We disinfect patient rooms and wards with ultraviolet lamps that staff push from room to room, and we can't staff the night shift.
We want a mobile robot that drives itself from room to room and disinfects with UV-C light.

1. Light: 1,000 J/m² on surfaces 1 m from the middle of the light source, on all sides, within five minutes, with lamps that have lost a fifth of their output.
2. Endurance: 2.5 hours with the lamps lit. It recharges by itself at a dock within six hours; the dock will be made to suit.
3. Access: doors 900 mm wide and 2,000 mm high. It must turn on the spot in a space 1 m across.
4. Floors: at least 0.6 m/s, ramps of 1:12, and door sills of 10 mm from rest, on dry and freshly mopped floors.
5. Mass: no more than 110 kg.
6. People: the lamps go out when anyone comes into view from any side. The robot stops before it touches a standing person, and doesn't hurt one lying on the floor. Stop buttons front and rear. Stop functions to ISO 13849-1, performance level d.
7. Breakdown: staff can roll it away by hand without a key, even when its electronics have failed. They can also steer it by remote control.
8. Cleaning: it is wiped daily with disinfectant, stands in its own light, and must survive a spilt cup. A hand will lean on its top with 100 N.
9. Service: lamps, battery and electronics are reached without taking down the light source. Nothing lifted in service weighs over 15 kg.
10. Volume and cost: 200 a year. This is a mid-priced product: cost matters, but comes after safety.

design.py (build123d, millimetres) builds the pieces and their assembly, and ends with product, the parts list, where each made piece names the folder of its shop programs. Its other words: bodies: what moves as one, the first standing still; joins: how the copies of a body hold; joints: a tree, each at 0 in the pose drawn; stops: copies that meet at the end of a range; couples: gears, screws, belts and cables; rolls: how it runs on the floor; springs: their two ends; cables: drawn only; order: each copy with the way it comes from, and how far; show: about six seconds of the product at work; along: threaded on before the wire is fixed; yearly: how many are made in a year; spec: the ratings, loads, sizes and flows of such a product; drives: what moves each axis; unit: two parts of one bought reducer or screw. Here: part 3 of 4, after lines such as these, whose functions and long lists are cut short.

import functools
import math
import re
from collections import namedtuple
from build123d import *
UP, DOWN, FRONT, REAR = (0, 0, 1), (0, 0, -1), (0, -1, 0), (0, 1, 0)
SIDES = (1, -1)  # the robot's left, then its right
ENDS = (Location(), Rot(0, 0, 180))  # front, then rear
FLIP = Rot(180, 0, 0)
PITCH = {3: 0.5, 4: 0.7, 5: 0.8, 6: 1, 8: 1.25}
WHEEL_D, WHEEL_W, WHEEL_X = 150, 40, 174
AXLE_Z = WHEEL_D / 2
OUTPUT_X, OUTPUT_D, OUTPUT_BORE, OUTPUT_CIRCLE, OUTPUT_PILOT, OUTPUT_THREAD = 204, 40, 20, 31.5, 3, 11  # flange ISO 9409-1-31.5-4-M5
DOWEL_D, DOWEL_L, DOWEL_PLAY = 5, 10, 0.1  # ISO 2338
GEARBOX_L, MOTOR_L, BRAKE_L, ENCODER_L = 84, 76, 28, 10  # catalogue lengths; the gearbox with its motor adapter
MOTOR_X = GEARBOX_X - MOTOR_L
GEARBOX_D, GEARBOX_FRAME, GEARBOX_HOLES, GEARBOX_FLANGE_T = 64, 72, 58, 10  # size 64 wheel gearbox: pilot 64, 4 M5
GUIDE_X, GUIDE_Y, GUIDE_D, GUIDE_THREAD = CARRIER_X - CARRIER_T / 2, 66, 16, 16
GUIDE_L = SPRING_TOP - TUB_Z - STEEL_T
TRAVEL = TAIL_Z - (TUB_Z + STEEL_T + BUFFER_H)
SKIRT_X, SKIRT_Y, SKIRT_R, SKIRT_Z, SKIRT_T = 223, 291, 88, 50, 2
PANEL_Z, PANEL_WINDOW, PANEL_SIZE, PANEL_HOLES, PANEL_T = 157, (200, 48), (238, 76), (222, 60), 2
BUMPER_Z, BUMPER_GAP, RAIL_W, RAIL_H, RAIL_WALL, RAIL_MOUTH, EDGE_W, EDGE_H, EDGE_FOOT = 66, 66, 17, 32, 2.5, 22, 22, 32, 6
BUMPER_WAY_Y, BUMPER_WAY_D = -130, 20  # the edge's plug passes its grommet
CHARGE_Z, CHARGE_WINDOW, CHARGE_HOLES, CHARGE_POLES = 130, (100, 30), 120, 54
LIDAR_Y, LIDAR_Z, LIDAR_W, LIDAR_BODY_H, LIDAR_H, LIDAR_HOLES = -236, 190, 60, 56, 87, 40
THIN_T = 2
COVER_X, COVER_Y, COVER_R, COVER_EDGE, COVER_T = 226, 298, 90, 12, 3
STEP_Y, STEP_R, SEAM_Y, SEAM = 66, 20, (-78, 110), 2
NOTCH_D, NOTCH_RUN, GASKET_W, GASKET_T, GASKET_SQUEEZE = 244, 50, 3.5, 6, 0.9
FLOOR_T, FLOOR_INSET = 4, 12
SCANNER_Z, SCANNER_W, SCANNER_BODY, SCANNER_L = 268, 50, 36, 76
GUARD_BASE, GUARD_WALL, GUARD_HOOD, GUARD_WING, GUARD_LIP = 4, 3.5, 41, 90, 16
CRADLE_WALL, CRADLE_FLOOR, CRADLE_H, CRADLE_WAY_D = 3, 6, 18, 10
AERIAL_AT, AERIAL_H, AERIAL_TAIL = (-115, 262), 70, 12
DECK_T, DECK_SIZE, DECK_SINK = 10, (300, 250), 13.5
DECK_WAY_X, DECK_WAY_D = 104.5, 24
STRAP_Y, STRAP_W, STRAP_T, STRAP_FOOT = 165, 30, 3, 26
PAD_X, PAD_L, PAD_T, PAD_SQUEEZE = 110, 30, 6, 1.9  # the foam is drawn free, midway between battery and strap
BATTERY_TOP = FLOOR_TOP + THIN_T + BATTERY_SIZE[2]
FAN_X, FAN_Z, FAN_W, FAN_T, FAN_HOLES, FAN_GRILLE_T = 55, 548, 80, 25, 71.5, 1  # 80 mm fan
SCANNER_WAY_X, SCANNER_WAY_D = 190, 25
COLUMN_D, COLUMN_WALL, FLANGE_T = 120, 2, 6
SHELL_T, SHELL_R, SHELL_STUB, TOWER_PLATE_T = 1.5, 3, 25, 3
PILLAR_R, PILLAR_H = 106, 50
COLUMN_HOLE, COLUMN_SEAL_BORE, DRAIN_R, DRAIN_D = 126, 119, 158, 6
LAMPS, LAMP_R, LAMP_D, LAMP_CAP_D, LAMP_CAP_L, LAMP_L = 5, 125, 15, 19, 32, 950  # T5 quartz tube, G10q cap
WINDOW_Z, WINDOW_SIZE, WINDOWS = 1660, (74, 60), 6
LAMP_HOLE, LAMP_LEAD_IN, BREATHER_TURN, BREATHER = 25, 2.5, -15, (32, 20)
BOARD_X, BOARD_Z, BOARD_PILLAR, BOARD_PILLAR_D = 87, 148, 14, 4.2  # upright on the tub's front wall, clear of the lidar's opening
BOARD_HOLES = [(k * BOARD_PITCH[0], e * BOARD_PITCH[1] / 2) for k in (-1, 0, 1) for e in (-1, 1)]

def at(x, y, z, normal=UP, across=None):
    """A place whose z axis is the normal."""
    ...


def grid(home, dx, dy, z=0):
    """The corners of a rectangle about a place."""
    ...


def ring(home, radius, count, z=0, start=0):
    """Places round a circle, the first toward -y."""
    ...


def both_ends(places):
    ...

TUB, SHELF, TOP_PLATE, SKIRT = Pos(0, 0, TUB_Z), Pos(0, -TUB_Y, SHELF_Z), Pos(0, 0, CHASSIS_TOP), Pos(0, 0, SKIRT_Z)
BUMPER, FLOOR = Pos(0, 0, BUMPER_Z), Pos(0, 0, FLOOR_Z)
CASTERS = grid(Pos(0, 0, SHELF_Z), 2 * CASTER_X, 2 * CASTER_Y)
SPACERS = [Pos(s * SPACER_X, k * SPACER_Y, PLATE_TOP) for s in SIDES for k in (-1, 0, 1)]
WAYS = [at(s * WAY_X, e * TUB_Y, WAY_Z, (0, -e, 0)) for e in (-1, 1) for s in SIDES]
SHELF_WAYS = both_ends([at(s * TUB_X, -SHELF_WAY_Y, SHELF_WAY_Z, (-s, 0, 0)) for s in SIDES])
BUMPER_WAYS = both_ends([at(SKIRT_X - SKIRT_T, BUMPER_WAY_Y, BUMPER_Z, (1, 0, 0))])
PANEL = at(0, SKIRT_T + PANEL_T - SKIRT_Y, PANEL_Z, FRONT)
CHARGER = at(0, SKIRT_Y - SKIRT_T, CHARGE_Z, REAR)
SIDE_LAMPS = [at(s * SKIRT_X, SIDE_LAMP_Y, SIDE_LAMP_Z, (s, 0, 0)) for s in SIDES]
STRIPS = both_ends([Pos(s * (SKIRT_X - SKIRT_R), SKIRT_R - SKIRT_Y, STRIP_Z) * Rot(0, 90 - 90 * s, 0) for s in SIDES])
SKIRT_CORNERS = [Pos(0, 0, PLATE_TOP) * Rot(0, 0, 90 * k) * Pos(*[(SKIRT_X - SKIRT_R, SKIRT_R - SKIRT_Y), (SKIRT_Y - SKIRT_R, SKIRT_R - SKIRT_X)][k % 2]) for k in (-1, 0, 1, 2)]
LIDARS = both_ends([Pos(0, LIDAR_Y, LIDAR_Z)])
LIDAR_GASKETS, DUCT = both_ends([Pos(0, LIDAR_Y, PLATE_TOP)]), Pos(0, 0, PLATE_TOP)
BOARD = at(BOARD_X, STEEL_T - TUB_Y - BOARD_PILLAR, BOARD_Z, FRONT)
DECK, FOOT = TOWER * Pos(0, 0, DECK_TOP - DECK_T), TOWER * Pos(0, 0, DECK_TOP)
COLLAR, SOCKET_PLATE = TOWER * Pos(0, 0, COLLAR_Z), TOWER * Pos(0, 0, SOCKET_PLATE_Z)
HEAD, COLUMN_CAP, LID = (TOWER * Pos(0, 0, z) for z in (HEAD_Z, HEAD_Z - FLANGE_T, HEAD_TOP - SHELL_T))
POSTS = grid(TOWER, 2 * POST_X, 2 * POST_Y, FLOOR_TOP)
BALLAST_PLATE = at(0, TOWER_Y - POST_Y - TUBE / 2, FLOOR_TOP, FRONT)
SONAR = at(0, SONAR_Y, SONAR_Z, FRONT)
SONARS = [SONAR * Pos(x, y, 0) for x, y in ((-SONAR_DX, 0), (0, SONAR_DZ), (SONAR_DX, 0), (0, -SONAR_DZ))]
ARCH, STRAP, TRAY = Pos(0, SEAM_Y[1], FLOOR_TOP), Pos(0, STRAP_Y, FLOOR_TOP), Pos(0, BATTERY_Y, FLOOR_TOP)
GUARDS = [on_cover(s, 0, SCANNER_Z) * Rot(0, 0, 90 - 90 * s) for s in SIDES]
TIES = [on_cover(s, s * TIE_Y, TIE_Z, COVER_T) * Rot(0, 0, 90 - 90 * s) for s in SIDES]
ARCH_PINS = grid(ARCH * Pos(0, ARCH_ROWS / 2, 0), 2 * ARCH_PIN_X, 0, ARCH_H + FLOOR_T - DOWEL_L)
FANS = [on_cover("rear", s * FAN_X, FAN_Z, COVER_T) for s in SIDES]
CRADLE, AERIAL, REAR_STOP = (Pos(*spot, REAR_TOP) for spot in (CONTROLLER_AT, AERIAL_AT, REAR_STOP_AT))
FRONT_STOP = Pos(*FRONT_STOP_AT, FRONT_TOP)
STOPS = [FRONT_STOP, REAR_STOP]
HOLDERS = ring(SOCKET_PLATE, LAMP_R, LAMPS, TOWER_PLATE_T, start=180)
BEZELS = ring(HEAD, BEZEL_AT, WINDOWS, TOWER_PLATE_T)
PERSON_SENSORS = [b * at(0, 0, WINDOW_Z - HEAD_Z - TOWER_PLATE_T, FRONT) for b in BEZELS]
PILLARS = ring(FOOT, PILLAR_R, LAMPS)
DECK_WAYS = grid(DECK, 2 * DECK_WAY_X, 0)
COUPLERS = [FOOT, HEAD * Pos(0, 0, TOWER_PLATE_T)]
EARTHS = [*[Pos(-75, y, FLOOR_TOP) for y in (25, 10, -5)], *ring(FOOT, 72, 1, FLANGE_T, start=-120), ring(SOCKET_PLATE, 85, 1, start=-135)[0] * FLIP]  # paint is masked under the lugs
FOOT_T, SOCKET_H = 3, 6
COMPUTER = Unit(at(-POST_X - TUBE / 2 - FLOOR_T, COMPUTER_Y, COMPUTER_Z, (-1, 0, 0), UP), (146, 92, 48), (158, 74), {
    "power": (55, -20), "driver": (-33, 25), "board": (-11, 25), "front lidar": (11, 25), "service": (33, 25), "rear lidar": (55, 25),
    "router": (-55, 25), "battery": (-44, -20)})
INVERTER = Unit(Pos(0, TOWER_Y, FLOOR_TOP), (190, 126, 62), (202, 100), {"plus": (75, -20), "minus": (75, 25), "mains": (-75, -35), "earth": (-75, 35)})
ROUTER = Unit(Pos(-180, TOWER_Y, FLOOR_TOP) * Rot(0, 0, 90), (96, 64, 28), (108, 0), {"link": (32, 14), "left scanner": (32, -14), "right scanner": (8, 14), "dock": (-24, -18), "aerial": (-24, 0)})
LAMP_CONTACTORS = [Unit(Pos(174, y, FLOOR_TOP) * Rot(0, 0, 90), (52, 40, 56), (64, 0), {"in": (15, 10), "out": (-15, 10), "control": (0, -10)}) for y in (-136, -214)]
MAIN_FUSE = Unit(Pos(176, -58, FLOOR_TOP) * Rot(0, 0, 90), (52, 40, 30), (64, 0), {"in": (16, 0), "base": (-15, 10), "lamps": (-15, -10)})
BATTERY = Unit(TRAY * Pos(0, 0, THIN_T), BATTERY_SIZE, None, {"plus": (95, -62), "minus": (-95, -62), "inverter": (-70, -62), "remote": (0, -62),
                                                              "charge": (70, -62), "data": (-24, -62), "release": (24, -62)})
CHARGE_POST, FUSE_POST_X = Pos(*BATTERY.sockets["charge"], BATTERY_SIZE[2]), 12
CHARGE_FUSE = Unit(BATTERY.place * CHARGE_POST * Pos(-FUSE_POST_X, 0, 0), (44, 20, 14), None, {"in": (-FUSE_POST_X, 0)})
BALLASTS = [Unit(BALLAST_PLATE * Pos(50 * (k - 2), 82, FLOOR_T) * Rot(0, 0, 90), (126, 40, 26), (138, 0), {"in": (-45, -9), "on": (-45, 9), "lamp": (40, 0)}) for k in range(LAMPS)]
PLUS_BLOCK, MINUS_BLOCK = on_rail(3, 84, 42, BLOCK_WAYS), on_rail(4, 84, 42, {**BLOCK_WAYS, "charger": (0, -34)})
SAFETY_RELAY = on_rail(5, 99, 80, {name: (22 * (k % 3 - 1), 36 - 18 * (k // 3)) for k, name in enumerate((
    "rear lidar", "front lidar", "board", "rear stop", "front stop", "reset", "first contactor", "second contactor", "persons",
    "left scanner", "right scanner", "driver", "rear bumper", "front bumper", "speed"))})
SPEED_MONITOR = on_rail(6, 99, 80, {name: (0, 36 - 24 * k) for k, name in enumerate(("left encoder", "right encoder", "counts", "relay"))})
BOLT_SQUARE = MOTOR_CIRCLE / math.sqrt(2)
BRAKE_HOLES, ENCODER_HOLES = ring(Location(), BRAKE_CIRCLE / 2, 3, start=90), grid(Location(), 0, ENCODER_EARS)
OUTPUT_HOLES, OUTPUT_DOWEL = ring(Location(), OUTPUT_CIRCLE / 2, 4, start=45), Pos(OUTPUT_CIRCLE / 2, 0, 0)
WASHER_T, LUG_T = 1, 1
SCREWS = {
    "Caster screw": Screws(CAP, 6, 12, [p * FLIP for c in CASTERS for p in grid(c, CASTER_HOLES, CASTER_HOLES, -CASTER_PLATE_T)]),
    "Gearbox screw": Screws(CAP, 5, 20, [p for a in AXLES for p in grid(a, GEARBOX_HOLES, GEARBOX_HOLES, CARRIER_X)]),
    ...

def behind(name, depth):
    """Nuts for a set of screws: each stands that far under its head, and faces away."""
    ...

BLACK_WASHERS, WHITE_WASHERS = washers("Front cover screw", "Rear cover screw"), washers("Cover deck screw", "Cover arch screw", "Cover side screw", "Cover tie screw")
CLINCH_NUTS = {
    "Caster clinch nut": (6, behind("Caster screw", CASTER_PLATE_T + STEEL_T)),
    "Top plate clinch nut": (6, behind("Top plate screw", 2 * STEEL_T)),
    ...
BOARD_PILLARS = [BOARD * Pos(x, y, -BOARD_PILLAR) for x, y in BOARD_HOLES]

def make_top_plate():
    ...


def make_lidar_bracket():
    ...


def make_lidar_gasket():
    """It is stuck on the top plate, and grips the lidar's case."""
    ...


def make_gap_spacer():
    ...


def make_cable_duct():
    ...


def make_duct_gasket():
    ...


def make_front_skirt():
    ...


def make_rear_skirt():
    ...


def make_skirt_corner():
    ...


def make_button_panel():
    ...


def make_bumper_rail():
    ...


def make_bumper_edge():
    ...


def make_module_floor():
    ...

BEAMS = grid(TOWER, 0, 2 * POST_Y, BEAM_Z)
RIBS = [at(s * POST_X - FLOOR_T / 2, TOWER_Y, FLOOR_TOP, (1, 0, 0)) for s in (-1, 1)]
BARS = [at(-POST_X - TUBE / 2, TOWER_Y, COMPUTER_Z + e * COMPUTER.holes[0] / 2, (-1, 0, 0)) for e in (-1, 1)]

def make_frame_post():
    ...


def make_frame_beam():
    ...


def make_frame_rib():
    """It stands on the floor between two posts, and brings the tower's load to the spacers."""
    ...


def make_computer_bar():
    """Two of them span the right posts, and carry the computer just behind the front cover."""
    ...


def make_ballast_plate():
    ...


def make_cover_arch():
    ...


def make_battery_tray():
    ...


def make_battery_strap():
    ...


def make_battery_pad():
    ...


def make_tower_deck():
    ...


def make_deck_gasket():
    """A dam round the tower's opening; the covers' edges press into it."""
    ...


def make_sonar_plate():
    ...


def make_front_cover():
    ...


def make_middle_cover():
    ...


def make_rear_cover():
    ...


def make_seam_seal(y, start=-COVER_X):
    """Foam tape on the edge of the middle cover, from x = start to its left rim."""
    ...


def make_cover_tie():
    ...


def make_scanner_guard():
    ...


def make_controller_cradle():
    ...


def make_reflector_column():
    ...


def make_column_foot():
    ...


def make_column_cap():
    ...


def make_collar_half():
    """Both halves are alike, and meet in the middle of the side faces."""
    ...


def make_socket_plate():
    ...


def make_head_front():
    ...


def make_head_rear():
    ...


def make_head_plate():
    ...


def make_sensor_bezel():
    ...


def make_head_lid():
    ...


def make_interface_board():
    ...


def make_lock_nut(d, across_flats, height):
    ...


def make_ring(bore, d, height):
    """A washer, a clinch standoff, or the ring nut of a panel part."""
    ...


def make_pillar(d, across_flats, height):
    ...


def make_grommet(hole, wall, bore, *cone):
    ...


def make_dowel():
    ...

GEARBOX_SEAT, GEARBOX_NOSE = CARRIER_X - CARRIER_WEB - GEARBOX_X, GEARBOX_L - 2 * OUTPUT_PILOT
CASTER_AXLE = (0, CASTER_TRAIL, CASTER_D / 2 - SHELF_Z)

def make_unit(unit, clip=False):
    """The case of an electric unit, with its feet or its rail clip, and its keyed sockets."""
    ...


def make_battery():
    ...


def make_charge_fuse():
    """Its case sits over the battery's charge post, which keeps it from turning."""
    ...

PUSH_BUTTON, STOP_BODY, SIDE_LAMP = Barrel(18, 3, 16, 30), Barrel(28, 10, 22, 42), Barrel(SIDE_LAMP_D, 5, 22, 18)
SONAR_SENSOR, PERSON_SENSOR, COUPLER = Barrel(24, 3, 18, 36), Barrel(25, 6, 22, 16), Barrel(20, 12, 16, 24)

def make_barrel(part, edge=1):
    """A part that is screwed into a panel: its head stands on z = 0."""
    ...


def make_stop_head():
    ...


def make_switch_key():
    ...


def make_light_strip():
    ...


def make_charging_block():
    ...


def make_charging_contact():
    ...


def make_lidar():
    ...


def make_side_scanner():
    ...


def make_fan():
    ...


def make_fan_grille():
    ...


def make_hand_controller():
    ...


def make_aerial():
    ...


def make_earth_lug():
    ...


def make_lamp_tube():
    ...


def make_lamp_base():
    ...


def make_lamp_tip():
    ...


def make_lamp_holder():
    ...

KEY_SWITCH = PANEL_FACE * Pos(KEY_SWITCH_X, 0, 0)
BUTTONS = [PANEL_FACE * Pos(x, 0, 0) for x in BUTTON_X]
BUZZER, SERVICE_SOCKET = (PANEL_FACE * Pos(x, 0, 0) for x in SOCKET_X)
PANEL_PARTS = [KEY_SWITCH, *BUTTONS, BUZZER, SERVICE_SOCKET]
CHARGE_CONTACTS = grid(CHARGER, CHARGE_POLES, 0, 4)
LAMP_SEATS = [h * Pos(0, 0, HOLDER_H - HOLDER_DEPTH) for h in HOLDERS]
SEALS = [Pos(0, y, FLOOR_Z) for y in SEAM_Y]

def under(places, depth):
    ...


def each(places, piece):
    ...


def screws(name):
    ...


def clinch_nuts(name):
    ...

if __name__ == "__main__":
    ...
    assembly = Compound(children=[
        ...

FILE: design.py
        PLUS_BLOCK.place * make_unit(PLUS_BLOCK, True),  # Plus terminal block-1
        MINUS_BLOCK.place * make_unit(MINUS_BLOCK, True),  # Minus terminal block-1
        SAFETY_RELAY.place * make_unit(SAFETY_RELAY, True),  # Safety relay-1
        SPEED_MONITOR.place * make_unit(SPEED_MONITOR, True),  # Speed monitor-1
        *each(BOARD_PILLARS, make_ring(3, BOARD_PILLAR_D, BOARD_PILLAR)),  # Board pillar
        BOARD * make_interface_board(),  # Interface board-1
        TOP_PLATE * make_top_plate(),  # Top plate-1
        *each(LIDARS, make_lidar_bracket()),  # Lidar bracket
        *each(LIDARS, make_lidar()),  # Lidar
        *each(LIDAR_GASKETS, make_lidar_gasket()),  # Lidar gasket
        *each(SPACERS, make_gap_spacer()),  # Gap spacer
        DUCT * make_cable_duct(),  # Cable duct-1
        DUCT * make_duct_gasket(),  # Duct gasket-1
        SKIRT * make_front_skirt(),  # Front skirt-1
        ENDS[1] * SKIRT * make_rear_skirt(),  # Rear skirt-1
        *each(SKIRT_CORNERS, make_skirt_corner()),  # Skirt corner
        *each(STRIPS, make_light_strip()),  # Light strip
        *each(SIDE_LAMPS, make_barrel(SIDE_LAMP, 4)),  # Side lamp
        PANEL * make_button_panel(),  # Button panel-1
        KEY_SWITCH * make_barrel(PUSH_BUTTON),  # Key switch-1
        KEY_SWITCH * Pos(0, 0, PUSH_BUTTON.head_h) * make_switch_key(),  # Switch key-1
        BUTTONS[0] * make_barrel(PUSH_BUTTON),  # Start button-1
        BUTTONS[1] * make_barrel(PUSH_BUTTON),  # Reset button-1
        BUTTONS[2] * make_barrel(PUSH_BUTTON),  # Brake release button-1
        BUZZER * make_barrel(PUSH_BUTTON),  # Buzzer-1
        SERVICE_SOCKET * make_barrel(PUSH_BUTTON),  # Service socket-1
        *each(under(PANEL_PARTS, PANEL_T) + under(COUPLERS[:1], DECK_T) + under(COUPLERS[1:], TOWER_PLATE_T), make_ring(16, 20, 3)),  # Ring nut M16
        *each(STOPS, make_barrel(STOP_BODY)),  # Emergency stop switch
        *each([s * Pos(0, 0, STOP_BODY.head_h) for s in STOPS], make_stop_head()),  # Emergency stop button
        *each(under(STOPS[:1], COVER_T) + under(SIDE_LAMPS, PANEL_T) + under(STOPS[1:], COVER_T) + under(PERSON_SENSORS, SHELL_T), make_ring(22, 28, 4)),  # Ring nut M22
        CHARGER * make_charging_block(),  # Charging block-1
        *each(CHARGE_CONTACTS, make_charging_contact()),  # Charging contact
        *each(both_ends([BUMPER]), make_bumper_rail()),  # Bumper rail
        *each(BUMPER_WAYS, make_grommet(BUMPER_WAY_D, SKIRT_T + RAIL_WALL, BUMPER_WAY_D - 3)),  # Bumper grommet
        *each(both_ends([BUMPER]), make_bumper_edge()),  # Bumper edge
        FLOOR * make_module_floor(),  # Module floor-1
        *each(POSTS, make_frame_post()),  # Frame post
        *each(BEAMS, make_frame_beam()),  # Frame beam
        *each(RIBS, make_frame_rib()),  # Frame rib
        *each(BARS, make_computer_bar()),  # Computer bar
        BALLAST_PLATE * make_ballast_plate(),  # Ballast plate-1
        ARCH * make_cover_arch(),  # Cover arch-1
        *each(ARCH_PINS, make_dowel()),  # Cover pin
        TRAY * make_battery_tray(),  # Battery tray-1
        *each(grid(FLOOR, 2 * SCANNER_WAY_X, 0), make_grommet(SCANNER_WAY_D, FLOOR_T, SCANNER_WAY_D - 4)),  # Floor grommet
        BATTERY.place * make_battery(),  # Battery-1
        CHARGE_FUSE.place * make_charge_fuse(),  # Charge fuse-1
        STRAP * make_battery_strap(),  # Battery strap-1
        *each(grid(Pos(0, STRAP_Y, BATTERY_TOP - PAD_SQUEEZE / 2), 2 * PAD_X, 0), make_battery_pad()),  # Battery pad
        INVERTER.place * make_unit(INVERTER),  # Inverter-1
        COMPUTER.place * make_unit(COMPUTER),  # Computer-1
        ROUTER.place * make_unit(ROUTER),  # Router-1
        *each([c.place for c in LAMP_CONTACTORS], make_unit(LAMP_CONTACTORS[0])),  # Lamp contactor
        MAIN_FUSE.place * make_unit(MAIN_FUSE),  # Main fuse-1
        *each(EARTHS, make_earth_lug()),  # Earth lug
        *each([b.place for b in BALLASTS], make_unit(BALLASTS[0])),  # Lamp ballast
        SONAR * make_sonar_plate(),  # Sonar plate-1
        *each(SONARS, make_barrel(SONAR_SENSOR)),  # Ultrasonic sensor
        *each(under(SONARS, THIN_T), make_ring(18, 23, 4)),  # Ring nut M18
        DECK * make_tower_deck(),  # Tower deck-1
        *each(DECK_WAYS, make_grommet(DECK_WAY_D, DECK_T, DECK_WAY_D - 3)),  # Deck grommet
        FOOT * make_deck_gasket(),  # Deck gasket-1
        FLOOR * make_front_cover(),  # Front cover-1
        FLOOR * make_middle_cover(),  # Middle cover-1
        FLOOR * make_rear_cover(),  # Rear cover-1
        *each([SEALS[0] * end for end in ENDS], make_seam_seal(SEAM_Y[0], NOTCH_D / 2 + GASKET_SQUEEZE)),  # Front seam seal
        SEALS[1] * make_seam_seal(SEAM_Y[1]),  # Rear seam seal-1
        *each(TIES, make_cover_tie()),  # Cover tie
        *each(BLACK_WASHERS, make_ring(4.3, 12, WASHER_T)),  # Cover washer
        *each(WHITE_WASHERS, make_ring(4.3, 12, WASHER_T)),  # Nylon washer
        *each(FANS, make_fan()),  # Fan
        *each(under(FANS, FAN_T), make_fan_grille()),  # Fan grille
        *each(behind("Fan screw", COVER_T + FAN_T + FAN_GRILLE_T), make_lock_nut(4, 7, 5)),  # Fan nut
        CRADLE * make_controller_cradle(),  # Controller cradle-1
        *each(behind("Cradle screw", 3 + COVER_T), make_lock_nut(4, 7, 5)),  # Cradle nut
        CRADLE * Pos(0, 0, CRADLE_FLOOR) * make_hand_controller(),  # Hand controller-1
        AERIAL * make_aerial(),  # Aerial-1
        *each(under([AERIAL], COVER_T), make_ring(6, 11, 3)),  # Aerial nut
        *each(GUARDS, make_scanner_guard()),  # Scanner guard
        *each([g * Pos(0, 0, GUARD_BASE) for g in GUARDS], make_side_scanner()),  # Side scanner
        FOOT * make_column_foot(),  # Column foot-1
        FOOT * Pos(0, 0, FLANGE_T) * make_reflector_column(),  # Reflector column-1
        COLUMN_CAP * make_column_cap(),  # Column cap-1
        *each(PILLARS, make_pillar(4, 7, PILLAR_H)),  # Collar pillar
        SOCKET_PLATE * make_socket_plate(),  # Socket plate-1
        SOCKET_PLATE * make_grommet(COLUMN_HOLE, TOWER_PLATE_T, COLUMN_SEAL_BORE, 1),  # Column seal-1
        *each([COLLAR * end for end in ENDS], make_collar_half()),  # Collar half
        *each(HOLDERS, make_lamp_holder()),  # Lamp holder
        *each(LAMP_SEATS, make_lamp_base()),  # Lamp base
        *each([s * Pos(0, 0, LAMP_CAP_L) for s in LAMP_SEATS], make_lamp_tube()),  # UV-C lamp
        *each([s * Pos(0, 0, LAMP_L - LAMP_CAP_L) for s in LAMP_SEATS], make_lamp_tip()),  # Lamp tip
        HEAD * make_head_plate(),  # Head plate-1
        HEAD * make_head_front(),  # Head front-1
        HEAD * make_head_rear(),  # Head rear-1
        *each(ring(HEAD, LAMP_R, LAMPS, start=180), make_grommet(LAMP_HOLE, TOWER_PLATE_T, LAMP_CAP_D, LAMP_LEAD_IN)),  # Lamp grommet
        *each(COUPLERS, make_barrel(COUPLER)),  # Sensor coupler
        *each(BEZELS, make_sensor_bezel()),  # Sensor bezel
        *each(PERSON_SENSORS, make_barrel(PERSON_SENSOR, 5)),  # Person sensor
        LID * make_head_lid(),  # Head lid-1
        *screws("Caster screw"),  # Caster screw
        *screws("Gearbox screw"),  # Gearbox screw
        *screws("Motor screw"),  # Motor screw
        *screws("Brake screw"),  # Brake screw
        *screws("Encoder screw"),  # Encoder screw
        *screws("Wheel screw"),  # Wheel screw
        *screws("Lower rod screw"),  # Lower rod screw
        *screws("Upper rod screw"),  # Upper rod screw
        *screws("Perch screw"),  # Perch screw
        *screws("Driver screw"),  # Driver screw
        *screws("Computer screw"),  # Computer screw
        *screws("Coupler screw"),  # Coupler screw
        *screws("Rail screw"),  # Rail screw
        *screws("Board screw"),  # Board screw
        *screws("Lidar screw"),  # Lidar screw
        *screws("Lidar bracket screw"),  # Lidar bracket screw
        *screws("Lower spacer screw"),  # Lower spacer screw
        *screws("Upper spacer screw"),  # Upper spacer screw
        *screws("Top plate screw"),  # Top plate screw
        *screws("Skirt screw"),  # Skirt screw
        *screws("Bumper nose screw"),  # Bumper nose screw
        *screws("Bumper side screw"),  # Bumper side screw
        *screws("Panel screw"),  # Panel screw
        *screws("Charger screw"),  # Charger screw
        *screws("Floor unit screw"),  # Floor unit screw
        *screws("Ballast screw"),  # Ballast screw
        *screws("Earth screw"),  # Earth screw
        *screws("Charge fuse screw"),  # Charge fuse screw
        *screws("Strap screw"),  # Strap screw
        *screws("Arch foot screw"),  # Arch foot screw
        *screws("Sonar plate screw"),  # Sonar plate screw
        *screws("Deck screw"),  # Deck screw
        *screws("Column foot screw"),  # Column foot screw
        *screws("Head screw"),  # Head screw
        *screws("Front cover screw"),  # Front cover screw
        *screws("Rear cover screw"),  # Rear cover screw
        *screws("Cover deck screw"),  # Cover deck screw
        *screws("Cover arch screw"),  # Cover arch screw
        *screws("Cover side screw"),  # Cover side screw
        *screws("Cover tie screw"),  # Cover tie screw
        *screws("Guard screw"),  # Guard screw
        *screws("Scanner screw"),  # Scanner screw
        *screws("Fan screw"),  # Fan screw
        *screws("Cradle screw"),  # Cradle screw
        *screws("Socket plate screw"),  # Socket plate screw
        *screws("Lamp holder screw"),  # Lamp holder screw
        *screws("Bezel screw"),  # Bezel screw
        *screws("Lid screw"),  # Lid screw
        *clinch_nuts("Caster clinch nut"),  # Caster clinch nut
        *clinch_nuts("Top plate clinch nut"),  # Top plate clinch nut
        *clinch_nuts("Perch clinch nut"),  # Perch clinch nut
        *clinch_nuts("Earth clinch nut"),  # Earth clinch nut
        *clinch_nuts("Panel clinch nut"),  # Panel clinch nut
        *clinch_nuts("Skirt clinch nut"),  # Skirt clinch nut
        *clinch_nuts("Tie clinch nut"),  # Tie clinch nut
        *clinch_nuts("Bezel clinch nut"),  # Bezel clinch nut
        *clinch_nuts("Lid clinch nut"),  # Lid clinch nut
    ])


# The product

def named(piece, *numbers):
    return [f"{piece}-{n}" for n in numbers]


def every(piece, count):
    return named(piece, *range(1, count + 1))


def of_side(side, piece, count=1):
    """The copies of a piece in one drive unit: side 0 is the left."""
    return named(piece, *range(side * count + 1, (side + 1) * count + 1))


def way_of(place, sign=1):
    return [round(sign * v, 5) + 0.0 for v in Plane(place).z_dir]


def put(copies, way, travel):
    return {"put": [copies] if isinstance(copies, str) else copies, "from": list(way), "travel": travel}


def group(name, steps, way, travel):
    return [{"group": name, "steps": steps}, put("@" + name, way, travel)]


def brought(copies, *moves):
    """A step with several straight moves, from the copies' place outward."""
    return {"put": [copies] if isinstance(copies, str) else copies, "path": [list(move) for move in moves]}


def along_axes(piece, places, travel, numbers=None):
    """Steps that bring copies in along their own z axes, those of one direction together."""
    ways = {}
    for n in numbers or range(1, len(places) + 1):
        ways.setdefault(tuple(way_of(places[n - 1])), []).append(f"{piece}-{n}")
    return [put(copies, way, travel) for way, copies in ways.items()]


def screw_in(name, *numbers):
    return along_axes(name, SCREWS[name].places, SCREWS[name].length + 8, numbers)


def press_in(name, *numbers):
    return along_axes(name, CLINCH_NUTS[name][1], 6, numbers)


def panel_part(copies, nut, place, length):
    return [put(copies, way_of(place), length + 10), put(nut, way_of(place, -1), length + 4)]


def made(name, material, finish, **more):
    return {name: {"folder": name.lower().replace(" ", "_"), "material": material, "finish": finish, **more}}


def bought(name, what, finish, grams, material="steel", **more):
    return {name: {"bought": what, "finish": finish, "material": material, "grams": grams, **more}}


def thread(male, d, start, end, pitch=None):
    return {"male": male, "d": d, "pitch": pitch or PITCH[d], "from": list(start), "to": list(end)}


def tapped_in(places, d, depth):
    return [thread(False, d, place.position, (place * Pos(0, 0, depth)).position) for place in places]


def barrel_thread(part):
    return [thread(True, part.d, (0, 0, 0), (0, 0, -part.length), 1)]


def ring_nut(d, height, grams):
    return bought(f"Ring nut M{d}", f"ring nut M{d} x 1", "nickel", grams, "brass", threads=[thread(False, d, (0, 0, 0), (0, 0, height), 1)])


def pillar_threads(d, height):
    return [thread(True, d, (0, 0, 0), (0, 0, -2 * d)), thread(False, d, (0, 0, height), (0, 0, height - 2.25 * d))]


STEEL, SHEET, ALLOY, STAINLESS = "mild steel S235", "aluminium 5052-H32", "aluminium 6061-T6", "stainless steel 304"
WHITE, GREY, BLACK, BARE = "#eeeeee paint", "dark grey paint", "black paint", "anodised aluminium"
MOTOR = "brushless motor 24 V 150 W 3000 rpm 0.48 N m, 60 mm flange, with Hall sensors"
GEARBOX = "two-stage planetary wheel gearbox 30:1, size 64, 30 N m, output flange on taper rollers for 2 kN, greased for life, lip seal at the output"
BRAKE, ENCODER = "spring-applied disc brake 0.17 N m, released at 24 V 7 W", "incremental safety encoder, sine and cosine, 1024 periods, 5 V, PL d"
CASTER = "swivel plate caster 75 mm, 20 mm trail, 70 kg, double ball race, sealed wheel bearing"
LAMP = "UV-C lamp 254 nm 45 W, T5 quartz, single-ended G10q, 950 mm"
STOP = "emergency stop switch 22 mm, three positively opening contacts, twist to release"
KEYED = "key switch 16 mm, 24 V 3 A, with key"
CONTACTS = "charging contact block, two poles, 30 V 20 A"

PIECES = {
    **made("Chassis tub", STEEL, GREY), **made("Caster shelf", STEEL, GREY), **made("Spring perch", STEEL, GREY),
    **made("Top plate", STEEL, GREY), **made("Lidar bracket", SHEET, BARE), **made("Gap spacer", ALLOY, BLACK),
    **made("Cable duct", "acetal (POM)", "black plastic"), **made("Wheel carrier", ALLOY, BARE), **made("Wheel rim", ALLOY, "aluminium"),

    **made("Suspension spring", "spring steel", "blackened steel"), **made("Skirt corner", SHEET, WHITE),
    **made("Front skirt", SHEET, WHITE), **made("Rear skirt", SHEET, WHITE), **made("Button panel", SHEET, BLACK), **made("Bumper rail", "aluminium 6063-T6", WHITE),
    **made("Module floor", STEEL, GREY), **made("Frame post", STEEL, GREY), **made("Frame beam", STEEL, GREY), **made("Frame rib", STEEL, GREY), **made("Ballast plate", STEEL, GREY),
    **made("Cover arch", STEEL, GREY), **made("Battery tray", STEEL, GREY), **made("Battery strap", STEEL, GREY), **made("Battery pad", "foam", "black foam"),
    **made("Tower deck", ALLOY, BARE), **made("Deck gasket", "foam", "black foam"), **made("Sonar plate", SHEET, WHITE), **made("Cover tie", SHEET, BARE),
    **made("Front cover", "ABS V0", WHITE), **made("Middle cover", "ABS V0", WHITE), **made("Rear cover", "ABS V0", WHITE),
    **made("Scanner guard", "ASA", "#eeeeee plastic"), **made("Controller cradle", "ASA", "black plastic"),
    **made("Reflector column", STAINLESS, "chrome"), **made("Column foot", STAINLESS, "stainless steel"), **made("Column cap", STAINLESS, "stainless steel"),
    **made("Collar half", SHEET, WHITE), **made("Socket plate", SHEET, WHITE), **made("Head plate", SHEET, WHITE), **made("Head front", SHEET, WHITE),
    **made("Head rear", SHEET, WHITE), **made("Head lid", SHEET, WHITE), **made("Sensor bezel", SHEET, BLACK), **made("Interface board", "FR4", "green plastic"),
    **made("Lidar gasket", "foam", "black foam"), **made("Duct gasket", "foam", "black foam"), **made("Computer bar", STEEL, GREY),

    **{name: {"bought": f"{s.standard} M{s.d}x{s.length} with nylon locking patch"} for name, s in SCREWS.items()},
    **{name: {"bought": f"CLINCH M{d}"} for name, (d, _) in CLINCH_NUTS.items()},
    "Cradle nut": {"bought": "ISO10511 M4"}, "Fan nut": {"bought": "ISO10511 M4"},
    **{name: {"bought": f"ISO2338 {DOWEL_D}x{DOWEL_L}"} for name in ("Wheel dowel", "Cover pin")},
    **bought("Cover washer", "washer ISO 7093 M4", "blackened steel", 0.8), **bought("Nylon washer", "nylon washer 4.3 x 12 x 1", "#eeeeee plastic", 0.1, "PA6"),
    **bought("Sensor coupler", "bulkhead coupler M16 for two keyed M12 plugs, 8 poles, IP67", "nickel", 28, "brass", threads=barrel_thread(COUPLER)),
    **bought("Guide rod", f"hardened, ground and chromed shaft {GUIDE_D} g6 x {GUIDE_L:g}, both ends tapped M8", "chrome", 220,
             threads=tapped_in([Location(), Pos(0, 0, GUIDE_L) * FLIP], 8, GUIDE_THREAD)),
    **bought("Guide bush", "flanged sintered bronze bush 16 x 22 x 16", "bronze", 24, "sintered bronze"),
    **bought("Rubber buffer", "rubber buffer 15 x 10 with M4 stud", "black rubber", 5, "rubber", threads=[thread(True, 4, (0, 0, 0), (0, 0, -6))]),
    **bought("Tyre", "non-marking polyurethane tyre band 150 x 40, bore 130", "dark grey rubber", 210, "polyurethane"),
    **bought("Gearbox housing", GEARBOX, "blackened steel", 820,
             threads=tapped_in(grid(Location(), GEARBOX_HOLES, GEARBOX_HOLES, GEARBOX_SEAT), 5, -GEARBOX_FLANGE_T) + tapped_in(grid(Location(), BOLT_SQUARE, BOLT_SQUARE), 4, 10)),
    **bought("Gearbox input", GEARBOX, "steel", 40), **bought("Gearbox output", GEARBOX, "steel", 560, threads=tapped_in([Pos(0, 0, GEARBOX_L) * p for p in OUTPUT_HOLES], 5, -OUTPUT_THREAD)),
    **bought("Motor stator", MOTOR, BLACK, 800, threads=tapped_in(BRAKE_HOLES, 3, 7)), **bought("Motor rotor", MOTOR, "steel", 300),
    **bought("Motor brake", BRAKE, "zinc steel", 260, threads=tapped_in(ENCODER_HOLES, 3, 7)), **bought("Brake disc", BRAKE, "steel", 20),
    **bought("Motor encoder", ENCODER, "black plastic", 14, "PBT"), **bought("Code disc", ENCODER, "aluminium", 3, "aluminium"),
    **bought("Caster plate", CASTER, "zinc steel", 190), **bought("Caster fork", CASTER, "zinc steel", 220), **bought("Caster wheel", CASTER, "dark grey rubber", 130, "polyurethane"),
    **bought("Bumper edge", "pressure-sensitive safety edge 22 x 32, EPDM, with clip foot, 8k2, lead with M8 plug", "black rubber", 420, "rubber EPDM"),
    **bought("Bulkhead grommet", "grommet for a 40 mm hole in 4 mm", "black rubber", 4, "rubber"),
    **bought("Floor grommet", "grommet for a 25 mm hole in 4 mm", "black rubber", 2, "silicone"),
    **bought("Shelf grommet", "grommet for a 25 mm hole in 4 mm", "black rubber", 2, "silicone"),
    **bought("Bumper grommet", "grommet for a 20 mm hole in 4.5 mm", "black rubber", 1, "silicone"),
    **bought("Deck grommet", "grommet for a 24 mm hole in 10 mm", "black rubber", 2, "silicone"),
    **bought("Lamp grommet", "silicone grommet for a 25 mm hole in 3 mm, bore 19, coned at both ends", "white rubber", 3, "silicone"),
    **bought("Column seal", "silicone pipe grommet for a 126 mm hole in 3 mm, bore 119 for a 120 tube", "white rubber", 13, "silicone"),
    **bought("Front seam seal", "self-adhesive closed-cell foam tape 3 x 3", "black foam", 0.5, "foam"),
    **bought("Rear seam seal", "self-adhesive closed-cell foam tape 3 x 3", "black foam", 1.5, "foam"),
    "Board pillar": {"bought": f"STANDOFF M3x{BOARD_PILLAR}"},
    **bought("Collar pillar", "hexagon spacer M4 x 50, male and female", "zinc steel", 16, threads=pillar_threads(4, PILLAR_H)),
    **ring_nut(16, 3, 3), **ring_nut(18, 4, 5), **ring_nut(22, 4, 8),
    **bought("Aerial nut", "ring nut M6 x 0.75", "nickel", 1, "brass", threads=[thread(False, 6, (0, 0, 0), (0, 0, 3), 0.75)]),
    **bought("DIN rail", "top-hat rail EN 60715 35 x 7.5", "zinc steel", 80), **bought("Rail end clamp", "end clamp 9.5 mm for a 35 mm rail", "grey plastic", 11, "PA6"),

    **bought("Battery", "LiFePO4 battery 25.6 V 60 Ah with two handles; BMS with protection, thermistor, precharge, remote switch input, charge port, "
             "coulomb counter on CAN and an unswitched, fused 2 A output", "#24405f plastic", 13500, "ABS", threads=tapped_in([CHARGE_POST * Pos(0, 0, SOCKET_H)], 4, -2 * SOCKET_H)),
    **bought("Charge fuse", "terminal fuse 58 V 20 A, breaking 2 kA, in an insulating case for a battery post", "red plastic", 30, "PBT"),
    **bought("Main fuse", "fuse holder with two MIDI fuses 32 V 30 A", "black plastic", 90, "PBT"),
    **bought("Lamp contactor", "two-pole contactor 230 V 25 A with mirror contact, coil 24 V 3 W", "black plastic", 220, "PBT"),
    **bought("Inverter", "sine inverter 24 V to 230 V 600 W, with 30 mA residual-current breaker", "blue paint", 1700, "aluminium"),
    **bought("Lamp ballast", "electronic UV ballast 230 V, 425 mA, for one 45 W lamp", "light grey paint", 190, "aluminium"),
    **bought("Earth lug", "ring terminal M4", "tin", 1, "copper"),
    **bought("Router", "Wi-Fi router 12 V 4 W, powered over its link, with USB and two powered Ethernet ports", "dark grey paint", 160, "aluminium"),
    **bought("Aerial", "bulkhead stub aerial 2.4 GHz", "black plastic", 12, "ABS", threads=[thread(True, 6, (0, 0, 0), (0, 0, -AERIAL_TAIL), 0.75)]),
    **bought("Motor driver", "two-channel brushless servo driver 24 V, 2 x 20 A peak, CAN, with inputs for a stop ramp and a hard stop, and two-channel safe torque off", BLACK, 450, "aluminium"),
    **bought("Computer", "fanless computer 12 V 25 W with gyroscope, CAN, RS-485, USB and three powered Ethernet ports", "aluminium", 950, "aluminium"),
    **bought("Edge coupler", "coupler for an M8 plug, with feet", "black plastic", 18, "PBT"),
    **bought("Converter", "DC converter 24 V to 12 V 100 W, fused, with rail clip", "light grey plastic", 320, "PC"),
    **bought("Charging diode", "ideal-diode module 40 V 30 A, with rail clip", "light grey plastic", 75, "PC"),
    **bought("Plus terminal block", "fused distribution block 40 A with rail clip; blade fuses of 30, 7.5 and 3 A in its ways", "red plastic", 90, "PA6"),
    **bought("Minus terminal block", "distribution block 40 A with rail clip", "blue plastic", 80, "PA6"),
    **bought("Safety relay", "configurable two-channel safety relay 24 V 3 W, PL d, with rail clip and coded plugs: pulse-tested inputs for contacts, 8k2 edges and scanners, "
             "each with manual or automatic reset; five safe outputs with off-delay and feedback, and coded outputs for field sets; RS-485", "yellow plastic", 390, "PC"),
    **bought("Speed monitor", "safe speed monitor for two encoders, module of the safety relay, 24 V 3 W, PL d, with rail clip: speed ranges, direction, standstill and stop ramp; "
             "it passes the counts on", "yellow plastic", 140, "PC"),
    **bought("Lidar", "lidar scanner 270 degrees, 12 V 8 W, with protective field outputs and 16 field sets, chosen by coded inputs", "black plastic", 260, "PC",
             threads=tapped_in(grid(Location(), LIDAR_HOLES, LIDAR_HOLES), 3, 7)),
    **bought("Side scanner", "laser scanner 270 degrees, 12 V 3 W, scanning upright, with two tested field outputs", "black plastic", 130, "PC",
             threads=tapped_in([at(e * SCANNER_W / 2, 0, SCANNER_BODY / 2, (e, 0, 0)) for e in (-1, 1)], 4, -10)),
    **bought("Ultrasonic sensor", "ultrasonic sensor M18, 24 V, RS-485", "black plastic", 25, "PBT", threads=barrel_thread(SONAR_SENSOR)),
    **bought("Person sensor", "passive infrared person sensor M22, 24 V, 90 degrees, 5 m, lens with look-down zones to 80 degrees below level; self-testing, "
             "with two contacts that are closed only while it works and sees nobody", "light grey plastic", 15, "PBT", threads=barrel_thread(PERSON_SENSOR)),
    **bought("Light strip", "silicone LED strip 24 V 2 W", "#77737f plastic", 28, "silicone"),
    **bought("Side lamp", "green LED indicator 50 mm, 24 V 1 W", "#35e6b0 plastic", 25, "PC", threads=barrel_thread(SIDE_LAMP)),
    **bought("Key switch", KEYED, "black plastic", 25, "zinc", threads=barrel_thread(PUSH_BUTTON)), **bought("Switch key", KEYED, "black plastic", 8, "brass"),
    **bought("Start button", "lit push button 16 mm, green, 24 V", "#6fe8b4 plastic", 12, "PC", threads=barrel_thread(PUSH_BUTTON)),
    **bought("Reset button", "lit push button 16 mm, red, 24 V", "#ff7a66 plastic", 12, "PC", threads=barrel_thread(PUSH_BUTTON)),
    **bought("Brake release button", "momentary push button 16 mm, grey, flush, spring return, 24 V 3 A", "grey plastic", 12, "PC", threads=barrel_thread(PUSH_BUTTON)),
    **bought("Buzzer", "panel buzzer 16 mm, 24 V", "black plastic", 10, "PC", threads=barrel_thread(PUSH_BUTTON)),
    **bought("Service socket", "panel USB socket 16 mm", "dark grey plastic", 14, "zinc", threads=barrel_thread(PUSH_BUTTON)),
    **bought("Emergency stop switch", STOP, "black plastic", 40, "PA6", threads=barrel_thread(STOP_BODY)), **bought("Emergency stop button", STOP, "#b3121f plastic", 10, "PA6"),
    **bought("Charging block", CONTACTS, "black plastic", 90, "PBT", threads=tapped_in(grid(Location(), CHARGE_HOLES, 0), 4, -10)), **bought("Charging contact", CONTACTS, "copper", 28, "copper"),
    **bought("Fan", "fan 80 x 25, 24 V 2 W", "black plastic", 85, "PBT"), **bought("Fan grille", "stamped finger guard for an 80 mm fan", "zinc steel", 24),
    **bought("Hand controller", "radio hand controller with two sticks, its own cell and a magnetic charging plug", "black plastic", 170, "ABS"),
    **bought("Lamp holder", "splash-proof lamp holder G10q with potted leads and a gasket under its foot", "black plastic", 40, "PPS"),
    **bought("UV-C lamp", LAMP, "#d8f6ff plastic", 90, "quartz glass"), **bought("Lamp base", LAMP, "white ceramic", 15, "ceramic"), **bought("Lamp tip", LAMP, "white ceramic", 12, "ceramic"),
}

HANDS = ("left", "right")
CORNERS = ("front right", "rear right", "front left", "rear left")
SKIRT_NUTS = ((1, 2, 3, 4, 9, 10), (5, 6, 7, 8, 11, 12))
RAIL_UNITS = ["Rail end clamp-1", "Converter-1", "Charging diode-1", "Plus terminal block-1", "Minus terminal block-1", "Safety relay-1", "Speed monitor-1", "Rail end clamp-2"]

# Buttons, the key, the fans' rotors and the scanners' mirrors move inside their bought units, and count as part of the frame
BODIES, JOINTS, JOINS = {"frame": ["Chassis tub-1"]}, [], []
for k, hand in enumerate(HANDS):
    one = lambda *pieces: [f"{piece}-{k + 1}" for piece in pieces]
    BODIES[f"{hand} carrier"] = (one("Wheel carrier", "Gearbox housing", "Motor stator", "Motor brake", "Motor encoder") + of_side(k, "Guide bush", 4)
                                 + of_side(k, "Gearbox screw", 4) + of_side(k, "Motor screw", 4) + of_side(k, "Brake screw", 3) + of_side(k, "Encoder screw", 2))
    BODIES[f"{hand} wheel"] = one("Wheel rim", "Tyre", "Wheel dowel", "Gearbox output") + of_side(k, "Wheel screw", 4)
    BODIES[f"{hand} rotor"] = one("Motor rotor", "Gearbox input", "Brake disc", "Code disc")
    JOINTS += [
        {"name": f"{hand} suspension", "type": "slide", "on": "frame", "moves": f"{hand} carrier", "at": [SIDES[k] * GUIDE_X, 0, AXLE_Z], "axis": [0, 0, 1], "range": [-TRAVEL, TRAVEL]},
        {"name": f"{hand} wheel", "type": "hinge", "on": f"{hand} carrier", "moves": f"{hand} wheel", "at": [SIDES[k] * (WHEEL_X + WHEEL_W / 2), 0, AXLE_Z], "axis": [1, 0, 0]},
        {"name": f"{hand} rotor", "type": "hinge", "on": f"{hand} carrier", "moves": f"{hand} rotor", "at": [SIDES[k] * (MOTOR_X + MOTOR_L / 2), 0, AXLE_Z], "axis": [1, 0, 0]},
    ]
    JOINS += [[*one("Tyre", "Wheel rim"), "glue"], [*one("Wheel dowel", "Gearbox output"), "press"],
              *[[*one(hub, "Motor rotor"), "glue"] for hub in ("Gearbox input", "Brake disc", "Code disc")],
              *[[bush, *one("Wheel carrier"), "press"] for bush in of_side(k, "Guide bush", 4)]]
for k, corner in enumerate(CORNERS):
    BODIES[f"{corner} fork"], BODIES[f"{corner} caster wheel"] = named("Caster fork", k + 1), named("Caster wheel", k + 1)
    JOINTS += [
        {"name": f"{corner} swivel", "type": "hinge", "on": "frame", "moves": f"{corner} fork", "at": list(CASTERS[k].position), "axis": [0, 0, 1]},
        {"name": f"{corner} caster", "type": "hinge", "on": f"{corner} fork", "moves": f"{corner} caster wheel", "at": list(CASTERS[k].position + CASTER_AXLE), "axis": [1, 0, 0]},
    ]
JOINS += [
    # MIG fillets on the steel, TIG on the skirts, column, collar and head; the beads are not drawn
    *[[copy, "Chassis tub-1", "weld"] for copy in every("Caster shelf", 2)],
    *[[f"Skirt corner-{n + 1}", "Front skirt-1" if n < 2 else "Rear skirt-1", "weld"] for n in range(4)],
    *[[copy, "Module floor-1", "weld"] for copy in every("Frame post", 4) + every("Frame rib", 2) + ["Battery tray-1"]],
    *[[f"Frame post-{n + 1}", f"Frame rib-{n // 2 + 1}", "weld"] for n in range(4)],
    *[[f"Frame post-{n + 1}", f"Frame beam-{n % 2 + 1}", "weld"] for n in range(4)],
    *[["Ballast plate-1", post, "weld"] for post in named("Frame post", 1, 3)], *[[bar, post, "weld"] for bar in every("Computer bar", 2) for post in every("Frame post", 2)],
    ["Column foot-1", "Reflector column-1", "weld"], ["Column cap-1", "Reflector column-1", "weld"],
    *[[half, "Socket plate-1", "weld"] for half in every("Collar half", 2)], ["Collar half-1", "Collar half-2", "weld"],
    ["Head front-1", "Head plate-1", "weld"], ["Head rear-1", "Head plate-1", "weld"], ["Head front-1", "Head rear-1", "weld"],
    *[[f"Caster clinch nut-{n + 1}", f"Caster shelf-{n // 4 % 2 + 1}", "press"] for n in range(16)],
    *[[f"Top plate clinch nut-{n + 1}", f"Caster shelf-{n // 4 + 1}", "press"] for n in range(8)],
    *[[f"Perch clinch nut-{n + 1}", f"Spring perch-{n // 2 + 1}", "press"] for n in range(8)], ["Earth clinch nut-1", "Socket plate-1", "press"],
    *[[nut, "Button panel-1", "press"] for nut in every("Panel clinch nut", 4)], *[[pillar, "Chassis tub-1", "press"] for pillar in every("Board pillar", len(BOARD_HOLES))],
    *[[gasket, "Top plate-1", "glue"] for gasket in every("Lidar gasket", 2) + ["Duct gasket-1"]],
    *[[f"Skirt clinch nut-{n}", skirt, "press"] for skirt, nuts in zip(("Front skirt-1", "Rear skirt-1"), SKIRT_NUTS) for n in nuts],
    *[[f"Tie clinch nut-{n}", f"Cover tie-{n}", "press"] for n in (1, 2)], *[[pin, "Cover arch-1", "press"] for pin in every("Cover pin", 2)],
    *[[copy, "Middle cover-1", "glue"] for copy in every("Cover tie", 2) + every("Front seam seal", 2) + ["Rear seam seal-1"]], ["Deck gasket-1", "Tower deck-1", "glue"],
    *[[f"Bezel clinch nut-{n + 1}", f"Sensor bezel-{n // 2 + 1}", "press"] for n in range(2 * WINDOWS)],
    *[[f"Lid clinch nut-{n + 1}", f"Sensor bezel-{n + 1}", "press"] for n in range(WINDOWS)],
    *[[f"Light strip-{n + 1}", "Front skirt-1" if n < 2 else "Rear skirt-1", "glue"] for n in range(4)],
    *[[f"Bumper edge-{n}", f"Bumper rail-{n}", "snap"] for n in (1, 2)],
    *[[unit, "DIN rail-1", "snap"] for unit in RAIL_UNITS],  # the end clamps also bite into the rail, and keep the row from sliding
    *[[f"Lamp base-{n + 1}", f"Lamp holder-{n + 1}", "press"] for n in range(LAMPS)],  # the four pins plug into sprung contacts, and pull out by hand
    *[[contact, "Charging block-1", "press"] for contact in every("Charging contact", 2)],
    *[[pad, "Battery strap-1", "glue"] for pad in every("Battery pad", 2)], ["Hand controller-1", "Controller cradle-1", "rests"],
]


def drive_steps(k):
    """One drive unit is built on the bench and lowered into the tub. Its rods set themselves to the carrier before their screws are tightened."""
    out, back = (SIDES[k], 0, 0), (-SIDES[k], 0, 0)
    one = lambda piece: f"{piece}-{k + 1}"
    numbers = lambda count: range(count * k + 1, count * (k + 1) + 1)
    bushes = of_side(k, "Guide bush", 4)
    unit = [
        {"put": [one("Wheel carrier")]}, put(bushes[::2], UP, 20), put(bushes[1::2], DOWN, 20),
        *group(f"{HANDS[k]} gearmotor", [
            {"put": [one("Gearbox housing"), one("Gearbox input"), one("Gearbox output")]}, put(one("Wheel dowel"), out, 10),
            put([one("Motor stator"), one("Motor rotor")], back, 30), *screw_in("Motor screw", *numbers(4)),
            put([one("Motor brake"), one("Brake disc")], back, 40), *screw_in("Brake screw", *numbers(3)),
            put([one("Motor encoder"), one("Code disc")], back, 12), *screw_in("Encoder screw", *numbers(2))], back, 80),
        *screw_in("Gearbox screw", *numbers(4)),
        *group(f"{HANDS[k]} wheel", [{"put": [one("Wheel rim")]}, put(one("Tyre"), out, 45)], out, 45), *screw_in("Wheel screw", *numbers(4))]
    perches = [step for n in numbers(2) for step in group(f"perch {n}", [
        {"put": [f"Spring perch-{n}"]}, *press_in("Perch clinch nut", 2 * n - 1, 2 * n), put(f"Rubber buffer-{n + 4}", DOWN, 10)], UP, 160)]
    return [*group(f"{HANDS[k]} drive unit", unit, UP, 240), put(of_side(k, "Guide rod", 2), UP, 100), *screw_in("Lower rod screw", *numbers(2)),
            put(of_side(k, "Suspension spring", 2), UP, 70), *perches, *screw_in("Upper rod screw", *numbers(2)), *screw_in("Perch screw", *numbers(4))]


def shelf_steps(k, way):
    casters = [n + 1 for n in range(16) if n // 4 % 2 == k]
    return group(f"shelf {k + 1}", [{"put": [f"Caster shelf-{k + 1}"]}, *press_in("Caster clinch nut", *casters), *press_in("Top plate clinch nut", *range(4 * k + 1, 4 * k + 5))], way, 30)


def skirt_steps(k, skirt, way, fittings):
    """A skirt is built on the bench with its bumper. Its leads are plugged while it stands 150 mm out; then it is pushed home and screwed from the sides."""
    inward = [[-s * (1 - 2 * k), 1 - 2 * k, 0] for s in SIDES]
    steps = [{"put": [skirt]}, put(of_side(k, "Skirt corner", 2), UP, 10), *press_in("Skirt clinch nut", *SKIRT_NUTS[k]),
             *[put(f"Light strip-{2 * k + n + 1}", inward[n], 15) for n in range(2)], *fittings, put(f"Bumper rail-{k + 1}", way, 240),
             *screw_in("Bumper nose screw", 2 * k + 1, 2 * k + 2), *screw_in("Bumper side screw", *range(4 * k + 1, 4 * k + 5)),
             *along_axes("Bumper grommet", BUMPER_WAYS, 25, [k + 1]), put(f"Bumper edge-{k + 1}", way, 260)]
    return [*group(skirt[:-2].lower(), steps, way, 300), *screw_in("Skirt screw", *range(4 * k + 1, 4 * k + 5))]


PANEL_COPIES = [["Key switch-1", "Switch key-1"], "Start button-1", "Reset button-1", "Brake release button-1", "Buzzer-1", "Service socket-1"]
ORDER = [
    # Base
    {"put": ["Chassis tub-1"]}, *shelf_steps(0, FRONT), *shelf_steps(1, REAR), put(every("Board pillar", len(BOARD_HOLES)), REAR, 20), put(every("Rubber buffer", 4), UP, 20),
    *[put([f"{part}-{n}" for part in ("Caster plate", "Caster fork", "Caster wheel")], DOWN, 80) for n in range(1, 5)], put(every("Caster screw", 16), DOWN, 100),
    *drive_steps(0), *drive_steps(1), *along_axes("Bulkhead grommet", WAYS, 12), *along_axes("Shelf grommet", SHELF_WAYS, 12),
    # The harness is laid while the chassis is open above; all units stand outside the tub, where a skirt uncovers them
    put("DIN rail-1", REAR, 160), *screw_in("Rail screw"), *[put(unit, REAR, 160) for unit in RAIL_UNITS],
    put("Edge coupler-1", UP, 140), *screw_in("Coupler screw"),
    *group("top plate", [
        {"put": ["Top plate-1"]}, put(every("Gap spacer", len(SPACERS)), UP, 10), *screw_in("Lower spacer screw"),
        *[step for n in (1, 2) for step in group(f"lidar {n}", [
            {"put": [f"Lidar bracket-{n}"]}, put(f"Lidar-{n}", UP, 50), *screw_in("Lidar screw", *range(4 * n - 3, 4 * n + 1))], DOWN, 50)],
        *screw_in("Lidar bracket screw"), put(every("Lidar gasket", 2), UP, 45)], UP, 60), *screw_in("Top plate screw"),
    put("Cable duct-1", UP, 20), put("Duct gasket-1", UP, 50),
    # Power module
    *group("module frame", [
        {"put": ["Module floor-1"]}, put(every("Frame post", 4), UP, 20), put(every("Frame rib", 2), UP, 280), put(every("Frame beam", 2), UP, 20), put("Ballast plate-1", UP, 280),
        put(every("Computer bar", 2), (-1, 0, 0), 90), put("Battery tray-1", UP, 20), put(every("Floor grommet", 2), UP, 12)], UP, 40),
    *screw_in("Upper spacer screw"),
    put(["Inverter-1", "Router-1", *every("Lamp contactor", 2), "Main fuse-1", *every("Earth lug", 3)], UP, 280), *screw_in("Floor unit screw"), *screw_in("Earth screw", 1, 2, 3),
    put(every("Lamp ballast", LAMPS), UP, 270), *screw_in("Ballast screw"),
    *group("sonar", [{"put": ["Sonar plate-1"]}, *panel_part(every("Ultrasonic sensor", 4), every("Ring nut M18", 4), SONAR, SONAR_SENSOR.length)], FRONT, 60),
    *screw_in("Sonar plate screw"),
    put("Tower deck-1", UP, 20), *screw_in("Deck screw"), put(every("Deck grommet", len(DECK_WAYS)), UP, 18), put("Deck gasket-1", UP, 10),
    *panel_part("Sensor coupler-1", "Ring nut M16-7", COUPLERS[0], COUPLER.length),
    # Tower; the column's lead is plugged into the deck before the column is set down, and into the head before that is
    *group("column", [{"put": ["Reflector column-1"]}, put("Column foot-1", DOWN, 20), put("Column cap-1", UP, 20)], UP, 60), *screw_in("Column foot screw"),
    put("Earth lug-4", UP, 10), *screw_in("Earth screw", 4), put(every("Collar pillar", LAMPS), UP, 20),
    *group("collar", [{"put": ["Socket plate-1"]}, *press_in("Earth clinch nut"), put("Collar half-1", FRONT, 170), put("Collar half-2", REAR, 170), put("Column seal-1", UP, 12),
                      put(every("Lamp holder", LAMPS), UP, 50), *screw_in("Lamp holder screw"), put("Earth lug-5", DOWN, 10), *screw_in("Earth screw", 5)], UP, 1010),
    *screw_in("Socket plate screw"),
    *group("head", [
        {"put": ["Head plate-1"]}, put("Head front-1", UP, 20), put("Head rear-1", UP, 140), put(every("Lamp grommet", LAMPS), UP, 12),
        *panel_part("Sensor coupler-2", "Ring nut M16-8", COUPLERS[1], COUPLER.length),
        *[step for n in range(WINDOWS) for step in group(f"bezel {n + 1}", [
            {"put": [f"Sensor bezel-{n + 1}"]}, *press_in("Bezel clinch nut", 2 * n + 1, 2 * n + 2), *press_in("Lid clinch nut", n + 1)], UP, 135)],
        *screw_in("Bezel screw"),
        *[step for n in range(WINDOWS) for step in panel_part(f"Person sensor-{n + 1}", f"Ring nut M22-{n + 5}", PERSON_SENSORS[n], PERSON_SENSOR.length)]], UP, 30),
    *screw_in("Head screw"),
    # In service a lamp is lifted out of its holder, swung over the collar and drawn down out of its grommet
    *[put([f"{part}-{n + 1}" for part in ("Lamp base", "UV-C lamp", "Lamp tip")], UP, 1070) for n in range(LAMPS)],
    put("Head lid-1", UP, 20), *screw_in("Lid screw"),
    # Driver, board, computer, skirts, covers and battery go in last, and come out with the tower standing; driver and board pass beside the lidar
    brought("Motor driver-1", (0, -10, 0), (-50, 0, 0), (0, -170, 0)), *screw_in("Driver screw"),
    brought("Interface board-1", (0, -12, 0), (30, 0, 22), (0, -150, 0)), put(every("Board screw", len(BOARD_HOLES)), FRONT, 150),
    *skirt_steps(0, "Front skirt-1", FRONT, [
        *group("button panel", [{"put": ["Button panel-1"]}, *press_in("Panel clinch nut")], REAR, 20), *screw_in("Panel screw"),
        *[step for n, copies in enumerate(PANEL_COPIES) for step in panel_part(copies, f"Ring nut M16-{n + 1}", PANEL, PUSH_BUTTON.length)],
        *[step for n in range(2) for step in panel_part(f"Side lamp-{n + 1}", f"Ring nut M22-{n + 2}", SIDE_LAMPS[n], SIDE_LAMP.length)]]),
    *skirt_steps(1, "Rear skirt-1", REAR, [put(["Charging block-1", *every("Charging contact", 2)], FRONT, 20), *screw_in("Charger screw")]),
    *group("middle cover", [
        {"put": ["Middle cover-1"]}, put(every("Front seam seal", 2), FRONT, 10), put("Rear seam seal-1", REAR, 10),
        *[step for n in (1, 2) for step in group(f"tie {n}", [{"put": [f"Cover tie-{n}"]}, *press_in("Tie clinch nut", n)], way_of(TIES[n - 1], -1), 15)]], REAR, 450),
    *group("arch", [{"put": ["Cover arch-1"]}, put(every("Cover pin", 2), UP, 12)], REAR, 220), *screw_in("Arch foot screw"),
    {"group": "battery", "steps": [{"put": ["Battery-1"]}, put("Charge fuse-1", UP, 15), *screw_in("Charge fuse screw")]}, brought("@battery", (0, 0, 50), (0, 260, 0)),
    *group("strap", [{"put": ["Battery strap-1"]}, put(every("Battery pad", 2), DOWN, 15)], UP, 230), *screw_in("Strap screw"),
    brought("Computer-1", (-5, 0, 0), (0, -220, 0)), *screw_in("Computer screw"), *group("front cover", [
        {"put": ["Front cover-1"]},
        *panel_part(["Emergency stop switch-1", "Emergency stop button-1"], "Ring nut M22-1", FRONT_STOP, STOP_BODY.length)], FRONT, 230),
    {"group": "rear cover", "steps": [
        {"put": ["Rear cover-1"]}, put(every("Fan", 2), FRONT, 20), put(every("Fan grille", 2), FRONT, 10), *screw_in("Fan screw"),
        *along_axes("Fan nut", behind("Fan screw", 0), 10),
        put("Controller cradle-1", UP, 10), *screw_in("Cradle screw"), put(every("Cradle nut", 2), DOWN, 10), *panel_part("Aerial-1", "Aerial nut-1", AERIAL, AERIAL_TAIL),
        *panel_part(["Emergency stop switch-2", "Emergency stop button-2"], "Ring nut M22-4", REAR_STOP, STOP_BODY.length)]},
    brought("@rear cover", (0, 0, 5), (0, 200, 0)),  # it hangs on the arch's two pins until its screws are in
    *along_axes("Cover washer", BLACK_WASHERS, 10), *along_axes("Nylon washer", WHITE_WASHERS, 10, range(3, len(WHITE_WASHERS) + 1)),
    *[brought(f"{piece}-{k + 1}", (0, 0, 18), (60 * s, 0, 0)) for piece in ("Nylon washer", "Cover deck screw") for k, s in enumerate(SIDES)], *screw_in("Cover deck screw", 3, 4),
    *[step for name in ("Front cover screw", "Rear cover screw", "Cover arch screw", "Cover side screw", "Cover tie screw") for step in screw_in(name)],
    # The side scanners' leads hang out of the floor's grommets; they are drawn through the guard and plugged into the scanner before it is pushed home
    *along_axes("Scanner guard", GUARDS, 20), *screw_in("Guard screw"), *along_axes("Side scanner", GUARDS, 95), *screw_in("Scanner screw"),
    put("Hand controller-1", UP, 30),
]

# Cables

RED, BLUE, DARK, PALE, ORANGE, EARTHED = (f"{colour} rubber" for colour in ("red", "blue", "black", "grey", "orange", "green"))
BEND = 3.5  # diameters


def socket(unit, name):
    return unit.place * Pos(*unit.sockets[name], unit.size[2] + SOCKET_H)
